We supply test methods to drug-testing laboratories, and the methods are written around a C18 liquid chromatography column with a 150 x 4.6 mm bed.
We want our own column, which sits between injector and detector and is shipped wet with both ends closed.

1. Volume is 20,000 columns a year. The hardware, without packing, should cost no more than 40 euros.
2. The bed is 150 mm long and 4.6 mm across. Our 5 µm silica contains fines down to 3 µm, and these must stay in.
3. Flow is about 1 mL/min, at up to 600 bar. A pump fault can reach 750 bar: a weep is then acceptable, permanent set in a metal part is not.
4. It carries water, methanol and acetonitrile at 5 to 60 °C. The outside is wiped with ethanol.
5. Unpacked volume between capillary and bed is 6 µL at most at each end, to keep peaks narrow.
6. Both ports take standard 10-32 UNF fittings for 1/16 inch capillary: 40 degree cone, capillary stop 2.3 to 3.3 mm past the cone.
7. Our column ovens clip an 8 mm round barrel and need at least 90 mm of it plain.
8. Our packing rig screws onto the barrel with an M8 x 0.75 internal thread.
9. When an inlet clogs, a technician renews whatever is clogged at the bench, without disturbing the bed. The bench has 12 mm and 1/4 inch spanners.
10. The storage closures are reusable and worked by fingers, at 0.3 N m or less. They seal in acetonitrile and water, free of acid and buffer.
11. Storage drawers take 220 mm, closures on.
12. The inlet end must stay recognisable after years of wiping.
13. The maker is a precision turning shop with a moulding partner. Its fine drills go no deeper than 12 diameters, and it has no deep-hole drilling.

**Design reasoning**

## What 600 bar does to a 4.6 mm bed

The barrel is 8 mm outside and 4.6 mm inside, because the clips and the bed fix both. The open questions are how to close its ends, how to keep 3 µm fines in, and how to let a technician open the inlet.

A seal around the bore will reach about 6 mm across. The loads on each end are then:

- At 600 bar: 60 MPa x π/4 x 6² = 1.7 kN.
- At 750 bar: 75 MPa x 28.3 mm² = 2.1 kN.

The drawer leaves (220 - 150) / 2 = 35 mm beyond each end of the bed for filter, port and closure.

## Closing the end without twisting or losing the seal

| Choice | Options | Outcome |
|---|---|---|
| Barrel | Bar, drilled | The bore is 150 / 4.6 = 33 diameters deep, and the shop has no deep-hole drilling |
| | **Drawn tube** | Bore comes finished; only the ends are worked |
| Filter | Porous disc pressed into the bore | Prising it out disturbs the bed |
| | **Disc on the barrel's end** | Lifts straight off, without digging into the bed |
| Seal | Open PTFE washer | PTFE flows at some 10 to 20 MPa; the liquid is at 60 MPa |
| | **PTFE ring shut in on all sides** | Has almost nowhere to creep |
| Port cone | In the head itself | One piece fewer, but the head turns 0.1 / 0.75 x 360 = 48 degrees on the filter while it squeezes the seal by 0.1 mm |
| | **In a separate adaptor** | The head turns on the adaptor, and the filter is hardly twisted |

Each end is therefore a stack: barrel, screen with ring around it, adaptor, and a head that screws over all of it. Both ends use the same pieces, which helps the price.

## A ring with little room to creep

The adaptor has a cup 6 mm across and 1 mm deep. It slips over a 5.96 mm spigot on the barrel, with 0.02 mm of play a side. The screen, 5 x 0.5 mm, lies on the cup's floor. The ring fills the space between screen and cup wall.

The ring is 0.6 mm high in a 0.5 mm room, a squeeze of 17%. It meets the barrel first, and then the screen's rim is clamped, 0.2 mm wide all round. The ring has about 114% of its room's volume, so it fills its own lead-ins and closes the path round the screen; the surplus has to press into the screen's porous edge.

The cup's rim stays 0.3 mm short of the barrel's shoulder. All the clamp force goes through ring and screen, and a weeping end can be tightened again.

The head is tightened to 3 N m with greased threads. At a torque factor of 0.16 to 0.20, the force is 3 / (0.16 to 0.20 x 0.008) = 1.9 to 2.3 kN, above the 1.7 kN thrust.

## Thin walls at 750 bar

The barrel's thinnest wall is the spigot: (5.96 - 4.6) / 2 = 0.68 mm. Taken as a long tube, its hoop stress at the bore is 75 x (2.98² + 2.3²) / (2.98² - 2.3²) = 296 MPa. If the full clamp force still stood on it, 2.3 kN / 11.3 mm² adds 204 MPa, 500 MPa in all. Annealed 316L, at about 200 MPa, would yield. The tube is bought cold drawn, with a yield of 520 MPa or more. That leaves 4%, which a torque factor under 0.15 would use up. The clamp force at 3 N m must therefore be measured; above 2.5 kN, the torque must come down or the tube's yield go up.

The spanner flats leave 0.875 mm of wall, with an estimated 275 MPa at 750 bar.

The head's thread overlaps the barrel's by 4.6 mm, six turns, of which 4.1 mm lies behind the chamfer. If clamp and fault thrust simply add, the thread carries 4.4 kN over π x 7.2 x 4.1 x 0.75 = 70 mm², or 63 MPa in shear. That suits ordinary 316L. The head's seat on the adaptor is tighter, a ring from 4.83 to 6.8 mm across: 4.4 kN / 18 mm² = 244 MPa. Annealed bar, at about 200 MPa, would yield. The head is therefore turned from cold-drawn bar, ordered to a yield of 350 MPa or more, a usual grade and 1.4 times the seat's 244 MPa, since that figure hangs on thread friction; this bar may cost more and wear the taps faster. Whether it takes a set there is to be tested.

## From capillary to the whole bed

The capillary stops on the floor of a 1.65 mm pilot, 2.5 mm past the cone. A 0.4 mm hole, 4.27 mm long, leads on to the cup. That is 10.7 diameters; a 0.35 mm hole would be 12.2, beyond the shop's drills.

Three grooves cross the cup's floor as a six-pointed star, 4.6 mm long, 0.6 mm wide and 0.1 mm deep. They feed the full width of the bed. The lands between them back the screen: a bed thrust of 60 MPa x 16.6 mm² = 1,000 N on 9.5 mm² gives 105 MPa.

Unpacked volume is about 0.5 µL in the hole, 0.5 in the grooves, 0.4 around the capillary and 3.9 in the screen, if 40% of it is pores: 5.3 µL.

The screen is a bought disc with a 2 µm weave toward the bed, bonded to coarser support meshes.

## Handling: spanners, clips and plugs

The head has four flats, 12 mm apart. The barrel has a 1/4 inch pair near each end, so the technician holds the barrel while turning the head. Between the two pairs lie 110 mm of plain barrel for the clips.

A vee groove 0.25 mm deep marks the inlet end. Print could be wiped off.

The plugs are acetal, with a 10-32 stem and a coned tip that seals in the port's own cone. The tip lands while the grip is still 0.5 mm off the head, so the fingers' torque goes into the seal.

## Pieces at 20,000 columns a year

| Piece | Count | Material | Process | What it asks of the shape |
|---|---|---|---|---|
| Tube | 1 | 316L, cold drawn | Sawn, ends turned and threaded, flats milled, electropolished | Seal face, spigot and thread in one holding |
| Head | 2 | 316L, cold-drawn bar, yield 350 MPa or more | Turned from bar, flats milled, tumbled, passivated | Flats cut while the skirt is still round to hold; room for the tap beyond the full thread |
| Adaptor | 2 | 316L, cold-drawn bar | Turned from both ends, grooves milled | Body, cup and fine hole in one holding |
| Sealing ring | 2 | PTFE | Turned from sintered rod | Plain section, cut in one holding |
| Screen | 2 | 316 mesh | Bought | Plain disc |
| Plug | 2 | Acetal | Injection moulded | Cored grip; thread in two jaws; sealing cone in one piece of steel, free of flash |

## Packing through the open inlet

1. Press a screen into each ring, and the pair into an adaptor's cup, fine weave outward.
2. Fit the outlet adaptor and head, and tighten.
3. Screw the packing rig to the inlet thread, pack the bed, and strike it off flush with the barrel's end.
4. Fit the inlet adaptor and head.
5. Flush and test for leaks.
6. Screw in both plugs by finger.

To renew a clogged inlet, the head comes off and the adaptor lifts away with ring and screen. A wire through the fine hole pushes them out, and both are replaced.

## Check against the brief

| Need | Verdict |
|---|---|
| 1. Cost | Not costed: quotes for all pieces must be summed against the 40 euros before release. Drawn tube, bought screens, moulded plugs and identical ends serve it |
| 2. Bed, fines | Bed met: 150 x 4.6 mm. Fines not shown: a weave sold as 2 µm nominal can pass 3 µm grains, so the screen must be ordered with an absolute rating below 3 µm |
| 3. 600 bar | To be tested: clamp exceeds thrust by only 0.2 kN at worst, but PTFE relaxes |
| 3. 750 bar | Tube not shown: 500 MPa in the spigot, against a yield of 520 MPa or more, hangs on the clamp force, still to be measured. Head's seat holds by working: 244 MPa, against a yield of 350 MPa or more. Head, adaptor and screen to be tested: the squeezed ring puts an estimated 380 MPa on the root of the adaptor's cup wall. That is more than the head's 350 MPa grade bears, and no yield is ordered for the adaptor yet: it needs stronger bar before the test |
| 4. Liquids, temperature | Materials suit the liquids; tightness at 5 °C to be tested, as PTFE shrinks more than steel |
| 5. Unpacked volume | 5.3 µL, to be tested: it rests on the screen's porosity |
| 6. Ports | Met: 40 degree cone, stop at 2.5 mm |
| 7. Clips | Met: 8 mm, 110 mm plain |
| 8. Packing rig | Met: M8 x 0.75 |
| 9. Renewing the inlet | Access met with the two spanners, but they don't show the 3 N m for refitting: the buyer must be asked for a torque spanner, or an angle of turn worked out; that the bed stays flush as the screen lifts off is to be tested |
| 10. Closures | To be tested, new and after repeated use: an estimated 0.25 N m to seal |
| 11. Length | Met: 200 mm |
| 12. Inlet mark | Met: cut groove |
| 13. Shop limits | Met: 10.7 diameters, no deep drilling |

Besides the table's open points, three weak spots remain. Seal stress depends on thread friction and on how far the porous screen rim gives; both must be measured. The short skirt leaves only six turns of thread, to be proved in the 750 bar test. The plug is for fingers only: 0.25 N m puts up to 23 MPa of shear in its 3.8 mm neck, about 0.6 of yield, and a tool can shear it, so the column must ship with a warning against tools.

design.py (build123d, millimetres) builds the pieces and their assembly, and ends with product, the parts list, where each made piece names the folder of its shop programs. Its other words: bodies: what moves as one, the first standing still; joins: how the copies of a body hold; joints: a tree, each at 0 in the pose drawn; after: joints that move first; holds_by: the pair that keeps a setting, or hand, or load; stops: copies that meet at the end of a range; order: each copy with the way it comes from, and how far; show: about six seconds of the product at work; stands: false if it is held, hung or bolted down; comes_out: pulls right out; yearly: how many are made in a year; spec: the ratings, loads, sizes and flows of such a product; fills: oil, gas, sand, potting or vacuum in a vessel, not drawn.

FILE: design.py
"""Analytical HPLC column, C18, 150 x 4.6 mm, with its two shipping plugs."""
from math import pi, radians, tan

from build123d import *


# Tube, of cold-drawn 316L; the bed is struck off flush with its flat ends, which are the seal faces
BED_L, BED_D, TUBE_D = 150, 4.6, 8
TUBE_TEMPER = "cold drawn 1/8 hard, yield 520 MPa or more"
CUP_D = 6  # the adaptor's cup
SPIGOT_D, SPIGOT_L = CUP_D - 0.04, 0.8  # enters that cup and shuts the sealing ring in
TUBE_PITCH, TUBE_THREAD_L, TUBE_CHAMFER = 0.75, 5.6, 0.5  # M8 x 0.75, runs out under the skirt
BETWEEN_HEADS = 137
TUBE_AF, TUBE_FLAT_L, TUBE_FLAT_X = 6.35, 4.5, 57.5  # for the 1/4 inch spanner of HPLC fittings
MARK_X, MARK_W, MARK_DEPTH = 65, 0.3, 0.25
TUBE_END = BED_L / 2
THREAD_X = TUBE_END - SPIGOT_L

# Head
HEAD_D, HEAD_L, HEAD_AF, HEAD_FLATS, HEAD_CHAMFER = 13, 22.5, 12, 4, 0.6
HEAD_TEMPER = "cold drawn, yield 350 MPa or more"  # its seat on the adaptor may see 244 MPa
SKIRT_D, SKIRT_L, EDGE = 9.5, 13, 0.2
MOUTH_D, MOUTH_L = 8.2, 1.1  # clears the run-out of the tube's thread through the whole take-up
HEAD_THREAD_END, TAP_LEAD = 7, 2.5  # full thread, well past the tube's; pitches of part-cut thread beyond it
HEAD_TAP_L = HEAD_THREAD_END + TAP_LEAD * TUBE_PITCH
HEAD_BORE = TUBE_D - TUBE_PITCH  # tap drill size, which also centres the adaptor

# 10-32 UNF coned port for 1/16 inch capillary: thread in the head, cone and pilot in the adaptor
PORT_D, PORT_PITCH, PORT_L, PORT_LEAD = 4.83, 0.794, 5, 0.5
CONE_D, CONE_ANGLE, PILOT_D, PILOT_L = 4, 40, 1.65, 2.5
CONE_SLOPE = tan(radians(CONE_ANGLE / 2))
CONE_L = (CONE_D - PILOT_D) / 2 / CONE_SLOPE
PORT_MOUTH = PORT_D + PORT_LEAD
SHOULDER_Z = HEAD_L - PORT_LEAD - PORT_L

# Screen: a 2 um weave toward the bed, sinter-bonded to coarse support meshes. Its rim is clamped between tube and adaptor
SCREEN_D, SCREEN_T = 5, 0.5

# Adaptor, of cold-drawn bar: its cup holds screen and ring, and slips over the tube's spigot. It never lands on the tube: all the
# head's force goes through the ring and the screen's porous rim; both give, and a weeping end can be retightened
ADAPTOR_D = HEAD_BORE - 0.05
CUP_LEAD, TAKE_UP = 0.1, 0.3  # lead-in; gap between the cup's rim and the tube's shoulder
GROOVES, GROOVE_R, GROOVE_DEPTH, GROOVE_L = 3, 0.5, 0.1, 4  # cross the floor and feed the whole bed; the lands back the screen
HOLE_D = 0.4
CUP_L = SCREEN_T + SPIGOT_L - TAKE_UP
ADAPTOR_X = TUBE_END + SCREEN_T
ADAPTOR_L = BETWEEN_HEADS / 2 + SHOULDER_Z - ADAPTOR_X
PILOT_Z = ADAPTOR_L - CONE_L - PILOT_L

# Sealing ring, drawn unsqueezed: shut in by the cup's floor and wall, the tube's end and the screen's edge, with no room to creep into
RING_PRESS, RING_SQUEEZE = 0.05, 0.1  # on the diameter in the cup and on the screen; in height
RING_LEAD, RING_LEAD_L = 0.15, 0.3  # lead-ins for cup and screen, which the squeeze fills
RING_D, RING_BORE, RING_L = CUP_D + RING_PRESS, SCREEN_D - RING_PRESS, SCREEN_T + RING_SQUEEZE

# Plug
GRIP_D, GRIP_L, GRIP_CHAMFER, DRAFT = 9, 8.5, 0.5, 0.5
RIBS, RIB_DEPTH = 40, 0.08  # fine straight knurl
GRIP_GAP = 0.5  # the tip seals before the grip lands
CORE_D, CORE_Z = 5, 2  # the grip is cored for an even wall; the stem is solid
STEM_L, ROOT_R, NECK_D, TIP_D, TIP_SQUEEZE = 5.5, 0.4, 3.8, 2, 0.02
CONE_Z = GRIP_GAP + PORT_LEAD + PORT_L
TIP_L = CONE_Z + (CONE_D + 2 * TIP_SQUEEZE - TIP_D) / 2 / CONE_SLOPE
NECK_L = TIP_L - (NECK_D - TIP_D) / 2 / CONE_SLOPE


def turned(*points):
    """Half section about Z from (diameter, z) corners."""
    with BuildSketch(Plane.XZ) as section:
        with BuildLine():
            Polyline([(d / 2, z) for d, z in points], close=True)
        make_face()
    return section.sketch


def make_tube():
    """Along Z, the middle of the bed at the origin, the inlet up."""
    with BuildPart() as tube:
        revolve(turned((BED_D, 0), (TUBE_D, 0), (TUBE_D, THREAD_X - TUBE_CHAMFER), (TUBE_D - 2 * TUBE_CHAMFER, THREAD_X),
                       (SPIGOT_D, THREAD_X), (SPIGOT_D, TUBE_END), (BED_D, TUBE_END)), Axis.Z)
        with Locations((0, 0, TUBE_FLAT_X)), PolarLocations(TUBE_AF / 2, 2):
            Box(TUBE_D, TUBE_D, TUBE_FLAT_L, align=(Align.MIN, Align.CENTER, Align.CENTER), mode=Mode.SUBTRACT)
        mirror(about=Plane.XY)
        revolve(turned((TUBE_D, MARK_X - MARK_W / 2), (TUBE_D - 2 * MARK_DEPTH, MARK_X), (TUBE_D, MARK_X + MARK_W / 2)),
                Axis.Z, mode=Mode.SUBTRACT)
    return tube.part


def make_head():
    """The skirt's mouth at the origin, the port up."""
    with BuildPart() as head:
        revolve(turned((0, 0), (SKIRT_D - 2 * EDGE, 0), (SKIRT_D, EDGE), (HEAD_D, SKIRT_L), (HEAD_D, HEAD_L - HEAD_CHAMFER),
                       (HEAD_D - 2 * HEAD_CHAMFER, HEAD_L), (0, HEAD_L)), Axis.Z)
        with PolarLocations(HEAD_AF / 2, HEAD_FLATS):
            Box(HEAD_D, HEAD_D, HEAD_L, align=(Align.MIN, Align.CENTER, Align.MIN), mode=Mode.SUBTRACT)
        with Locations(Plane.XY.rotated((180, 0, 0))):
            Hole(MOUTH_D / 2, MOUTH_L)
            Hole(TUBE_D / 2, HEAD_TAP_L)
            Hole(HEAD_BORE / 2, SHOULDER_Z)
        with Locations((0, 0, HEAD_L)):
            CounterSinkHole(PORT_D / 2, PORT_MOUTH / 2, counter_sink_angle=90)
    return head.part


def make_adaptor():
    """The cup's floor at the origin, the port up."""
    with BuildPart() as groove:
        with BuildSketch(Plane.XY.offset(GROOVE_DEPTH - GROOVE_R)):
            SlotCenterToCenter(GROOVE_L, 2 * GROOVE_R)
            split(bisect_by=Plane.XZ)
        revolve(axis=Axis((0, 0, GROOVE_DEPTH - GROOVE_R), (1, 0, 0)))
    with BuildPart() as adaptor:
        revolve(turned((HOLE_D, 0), (CUP_D, 0), (CUP_D, 2 * CUP_LEAD - CUP_L), (CUP_D + 2 * CUP_LEAD, -CUP_L),
                       (ADAPTOR_D - 2 * CUP_LEAD, -CUP_L), (ADAPTOR_D, CUP_LEAD - CUP_L), (ADAPTOR_D, ADAPTOR_L - EDGE),
                       (ADAPTOR_D - 2 * EDGE, ADAPTOR_L), (CONE_D, ADAPTOR_L), (PILOT_D, PILOT_Z + PILOT_L), (PILOT_D, PILOT_Z),
                       (HOLE_D, PILOT_Z)), Axis.Z)
        for k in range(GROOVES):
            add(groove.part, rotation=(0, 0, k * 180 / GROOVES), mode=Mode.SUBTRACT)
    return adaptor.part


def make_sealing_ring():
    """The face toward the tube at the origin."""
    with BuildPart() as ring:
        revolve(turned((RING_BORE, 0), (RING_D, 0), (RING_D, RING_L - RING_LEAD_L), (RING_D - 2 * RING_LEAD, RING_L),
                       (RING_BORE + 2 * RING_LEAD, RING_L), (RING_BORE, RING_L - RING_LEAD_L)), Axis.Z)
    return ring.part


def make_screen():
    with BuildPart() as screen:
        Cylinder(SCREEN_D / 2, SCREEN_T, align=(Align.CENTER, Align.CENTER, Align.MIN))  # porous, drawn solid
    return screen.part


def make_plug():
    """The grip's underside at the origin; the stem, a 10-32 fitting, points down."""
    lean = 2 * tan(radians(2 * DRAFT))
    with BuildPart() as plug:
        with BuildSketch():
            with BuildLine():
                Polyline([Vector(GRIP_D / 2 - RIB_DEPTH * (k % 2), 0).rotate(Axis.Z, 180 * k / RIBS) for k in range(2 * RIBS)], close=True)
            make_face()
        extrude(amount=GRIP_L, taper=DRAFT)
        revolve(turned((GRIP_D, GRIP_L - GRIP_CHAMFER), (GRIP_D, GRIP_L), (GRIP_D - 2 * GRIP_CHAMFER, GRIP_L)), Axis.Z, mode=Mode.SUBTRACT)
        revolve(turned((0, 0), (PORT_D, 0), (PORT_D, (PORT_D - NECK_D) / 2 - STEM_L), (NECK_D, -STEM_L), (NECK_D, -NECK_L),
                       (TIP_D, -TIP_L), (0, -TIP_L)), Axis.Z)
        fillet(plug.edges().filter_by(GeomType.CIRCLE).filter_by_position(Axis.Z, -0.01, 0.01), ROOT_R)
        revolve(turned((0, GRIP_L), (CORE_D, GRIP_L), (CORE_D - lean * (GRIP_L - CORE_Z), CORE_Z), (0, CORE_Z)), Axis.Z, mode=Mode.SUBTRACT)
    return plug.part


AXIS_Z = HEAD_AF / 2
HEAD_X = BETWEEN_HEADS / 2
PORT_X = HEAD_X + HEAD_L
PLUG_X = PORT_X + GRIP_GAP
ENDS = (("inlet", 1, 1), ("outlet", 2, -1))  # name, copy, way along X


def at(x):
    """A place on the column's axis, with the piece's Z pointing out of the nearer end."""
    return Location((x, 0, AXIS_Z), (0, 90 if x >= 0 else -90, 0))


if __name__ == "__main__":
    tube, head, adaptor = make_tube(), make_head(), make_adaptor()
    ring, screen, plug = make_sealing_ring(), make_screen(), make_plug()
    assembly = Compound(children=[
        at(0) * tube,  # Tube-1
        *[at(way * TUBE_END) * screen for _, _, way in ENDS],  # Screen
        *[at(way * (TUBE_END - RING_SQUEEZE / 2)) * ring for _, _, way in ENDS],  # Sealing ring
        *[at(way * ADAPTOR_X) * adaptor for _, _, way in ENDS],  # Adaptor
        *[at(way * HEAD_X) * head for _, _, way in ENDS],  # Head
        *[at(way * PLUG_X) * plug for _, _, way in ENDS],  # Plug
    ])


def thread(male, d, pitch, z0, z1):
    return {"male": male, "d": d, "pitch": pitch, "from": [0, 0, z0], "to": [0, 0, z1]}


def end_steps(n, way):
    """Screen into ring, both into the adaptor's cup; that onto the tube, and the head over it."""
    filter_steps = [{"put": [f"Sealing ring-{n}"]}, {"put": [f"Screen-{n}"], "from": [way, 0, 0], "travel": 5},
                    {"put": [f"Adaptor-{n}"], "from": [way, 0, 0], "travel": 5}]
    return [{"group": f"filter {n}", "steps": filter_steps},
            *[{"put": [copy], "from": [way, 0, 0], "travel": 25} for copy in (f"@filter {n}", f"Head-{n}")]]


def plug_act(act, end, n, way, curve):
    return {"act": act, "joint": f"{end} plug", "from": curve[0][0], "to": curve[-1][0], "grip": f"Plug-{n}", "hold": f"Head-{n}",
            "at": [way * (PLUG_X + GRIP_L - 2), 0, AXIS_Z + GRIP_D / 2], "by": [[f"Plug-{n}", f"Adaptor-{n}"], [f"Plug-{n}", f"Head-{n}"]],
            "curve": curve, "source": "worked"}


def fitting_act(act, n, way, curve):
    return {"act": act, "mate": "10-32 fitting", "hold": f"Head-{n}", "at": [way * PORT_X, 0, AXIS_Z],
            "by": ["ferrule wedged in the port's cone"], "curve": curve, "source": "usual finger-tight torque"}


RATED_BAR = 600
MOUTH_X, MOUTH_Y = PLUG_X - (STEM_L + CONE_Z) / 2, (PORT_D + NECK_D) / 4  # in the port, beside the plug's neck
HEAD_OFF = round(360 * (TUBE_END - HEAD_X + MOUTH_L) / TUBE_PITCH)  # with spanners; tightened to 3 N m, thread and shoulder greased
PLUG_OUT = 6.5 * 360  # the stem leaves its thread
PLUG_FREE = round(360 * TIP_SQUEEZE / CONE_SLOPE / PORT_PITCH)  # the tip leaves its cone
UNPLUG = [[0, 170], [PLUG_FREE, 3], [PLUG_OUT, 2]]
REPLUG = [[PLUG_OUT, 2], [PLUG_FREE, 3], [0, 250]]
CONNECT, DISCONNECT = [[0, 3], [2070, 5], [2160, 400]], [[0, 250], [90, 5], [2160, 3]]

product = {
    "name": "HPLC column C18, 150 x 4.6 mm",
    "yearly": 20000,
    "stands": False,  # held in the hand or in the clips of an oven in all its use; put down, it lies steady on the heads' flats
    "pieces": {
        "Tube": {"folder": "tube", "material": "stainless steel 316L", "temper": TUBE_TEMPER, "finish": "polished stainless steel",
                 "threads": [thread(True, TUBE_D, TUBE_PITCH, way * THREAD_X, way * (THREAD_X - TUBE_THREAD_L)) for _, _, way in ENDS]},
        "Head": {"folder": "head", "material": "stainless steel 316L", "temper": HEAD_TEMPER, "finish": "polished stainless steel",
                 "threads": [thread(False, TUBE_D, TUBE_PITCH, MOUTH_L, HEAD_THREAD_END), thread(False, PORT_D, PORT_PITCH, HEAD_L, SHOULDER_Z)]},
        "Adaptor": {"folder": "adaptor", "material": "stainless steel 316L", "finish": "stainless steel"},
        "Sealing ring": {"folder": "sealing_ring", "material": "PTFE", "finish": "white plastic"},
        "Screen": {"bought": f"sintered filter mesh disc {SCREEN_D} x {SCREEN_T}, 2 um weave on support meshes", "material": "stainless steel 316",
                   "finish": "stainless steel", "grams": 0.05},
        "Plug": {"folder": "plug", "material": "acetal (POM)", "finish": "white plastic",
                 "threads": [thread(True, PORT_D, PORT_PITCH, -ROOT_R, -STEM_L)]},
    },
    "bodies": {"column": ["Tube-1"],
               **{f"{end} filter": [f"Adaptor-{n}", f"Sealing ring-{n}", f"Screen-{n}"] for end, n, _ in ENDS},
               **{f"{end} head": [f"Head-{n}"] for end, n, _ in ENDS}, **{f"{end} plug": [f"Plug-{n}"] for end, n, _ in ENDS}},
    "joins": [[f"Sealing ring-{n}", f"{piece}-{n}", "press"] for piece in ("Screen", "Adaptor") for _, n, _ in ENDS],
    # Head and plug are each jammed on the adaptor, and held by friction there and in their threads. With the head off, the adaptor
    # lifts off the tube with its ring and screen, which a wire through the fine hole pushes out
    "joints": [*[{"name": f"{end} head", "type": "screw", "on": "column", "moves": f"{end} head", "at": [way * HEAD_X, 0, AXIS_Z], "axis": [way, 0, 0],
                  "pitch": TUBE_PITCH, "range": [0, HEAD_OFF], "comes_out": True,
                  "holds_by": [f"Head-{n}", f"Adaptor-{n}"]} for end, n, way in ENDS],
               *[{"name": f"{end} filter", "type": "slide", "on": "column", "moves": f"{end} filter", "at": [way * TUBE_END, 0, AXIS_Z], "axis": [way, 0, 0],
                  "range": [0, SPIGOT_L], "comes_out": True, "after": {f"{end} head": HEAD_OFF}} for end, n, way in ENDS],
               *[{"name": f"{end} plug", "type": "screw", "on": f"{end} head", "moves": f"{end} plug", "at": [way * PORT_X, 0, AXIS_Z], "axis": [way, 0, 0],
                  "pitch": PORT_PITCH, "range": [0, PLUG_OUT], "comes_out": True,
                  "holds_by": [f"Plug-{n}", f"Adaptor-{n}"]} for end, n, way in ENDS]],
    "stops": [{"joint": f"{end} {body}", "at": 0, "between": [f"{piece}-{n}", seat]} for end, n, _ in ENDS
              for body, piece, seat in (("head", "Head", f"Adaptor-{n}"), ("filter", "Sealing ring", "Tube-1"), ("plug", "Plug", f"Adaptor-{n}"))],
    # The packed bed fills the bore between the screens
    "fills": [{"in": "Tube-1", "of": "C18 silica, 5 um, packed in acetonitrile and water", "litres": round(pi / 4 * BED_D**2 * BED_L / 1e6, 5)}],
    # The outlet is shut first; the bed is packed through the open inlet and struck off
    "order": [{"put": ["Tube-1"]}, *end_steps(2, -1), *end_steps(1, 1),
              *[{"put": [f"Plug-{n}"], "from": [way, 0, 0], "travel": 15} for _, n, way in ENDS]],
    "show": [{"move": {"inlet plug": PLUG_OUT}, "seconds": 2}, {"move": {"outlet plug": PLUG_OUT}, "seconds": 2},
             {"move": {"inlet plug": 0, "outlet plug": 0}, "seconds": 2}],
    "spec": {
        "size": [2 * (PLUG_X + GRIP_L), HEAD_AF, HEAD_AF], "grams": 74, "bar": RATED_BAR, "range_c": [5, 60],
        "mates": [["Head-1", "10-32 port"], ["Head-2", "10-32 port"], ["Plug-1", "10-32 fitting"]],
        "wetted": ["Tube-1", *[f"{piece}-{n}" for piece in ("Screen", "Sealing ring", "Adaptor", "Plug") for _, n, _ in ENDS]],
        "meets": ["water", "acetonitrile", "methanol", "ethanol"],
        "loads": [{"in": "Tube-1", "bar": RATED_BAR}],
        # The rating holds with capillary fittings in the ports; the plugs shut it in storage only, at no pressure
        "flows": [{"of": "acetonitrile and water", "bar": RATED_BAR, "bore": HOLE_D,
                   "in": [MOUTH_X, MOUTH_Y, AXIS_Z], "out": [-MOUTH_X, MOUTH_Y, AXIS_Z],
                   "open": {"inlet plug": PLUG_OUT, "outlet plug": PLUG_OUT}, "shut": {"inlet plug": 0, "outlet plug": 0}}],
        "acts": [{"act": "lift", "mate": "bench", "grip": "Tube-1", "at": [0, 0, AXIS_Z], "curve": [[0, 0.7], [100, 0.7]], "source": "worked"},
                 *[plug_act(f"unscrew {end} plug", end, n, way, UNPLUG) for end, n, way in ENDS],
                 *[fitting_act(f"fitting nut on, {end}", n, way, CONNECT) for end, n, way in ENDS],
                 *[fitting_act(f"fitting nut off, {end}", n, way, DISCONNECT) for end, n, way in ENDS],
                 *[plug_act(f"refit {end} plug", end, n, way, REPLUG) for end, n, way in ENDS]],
    },
}
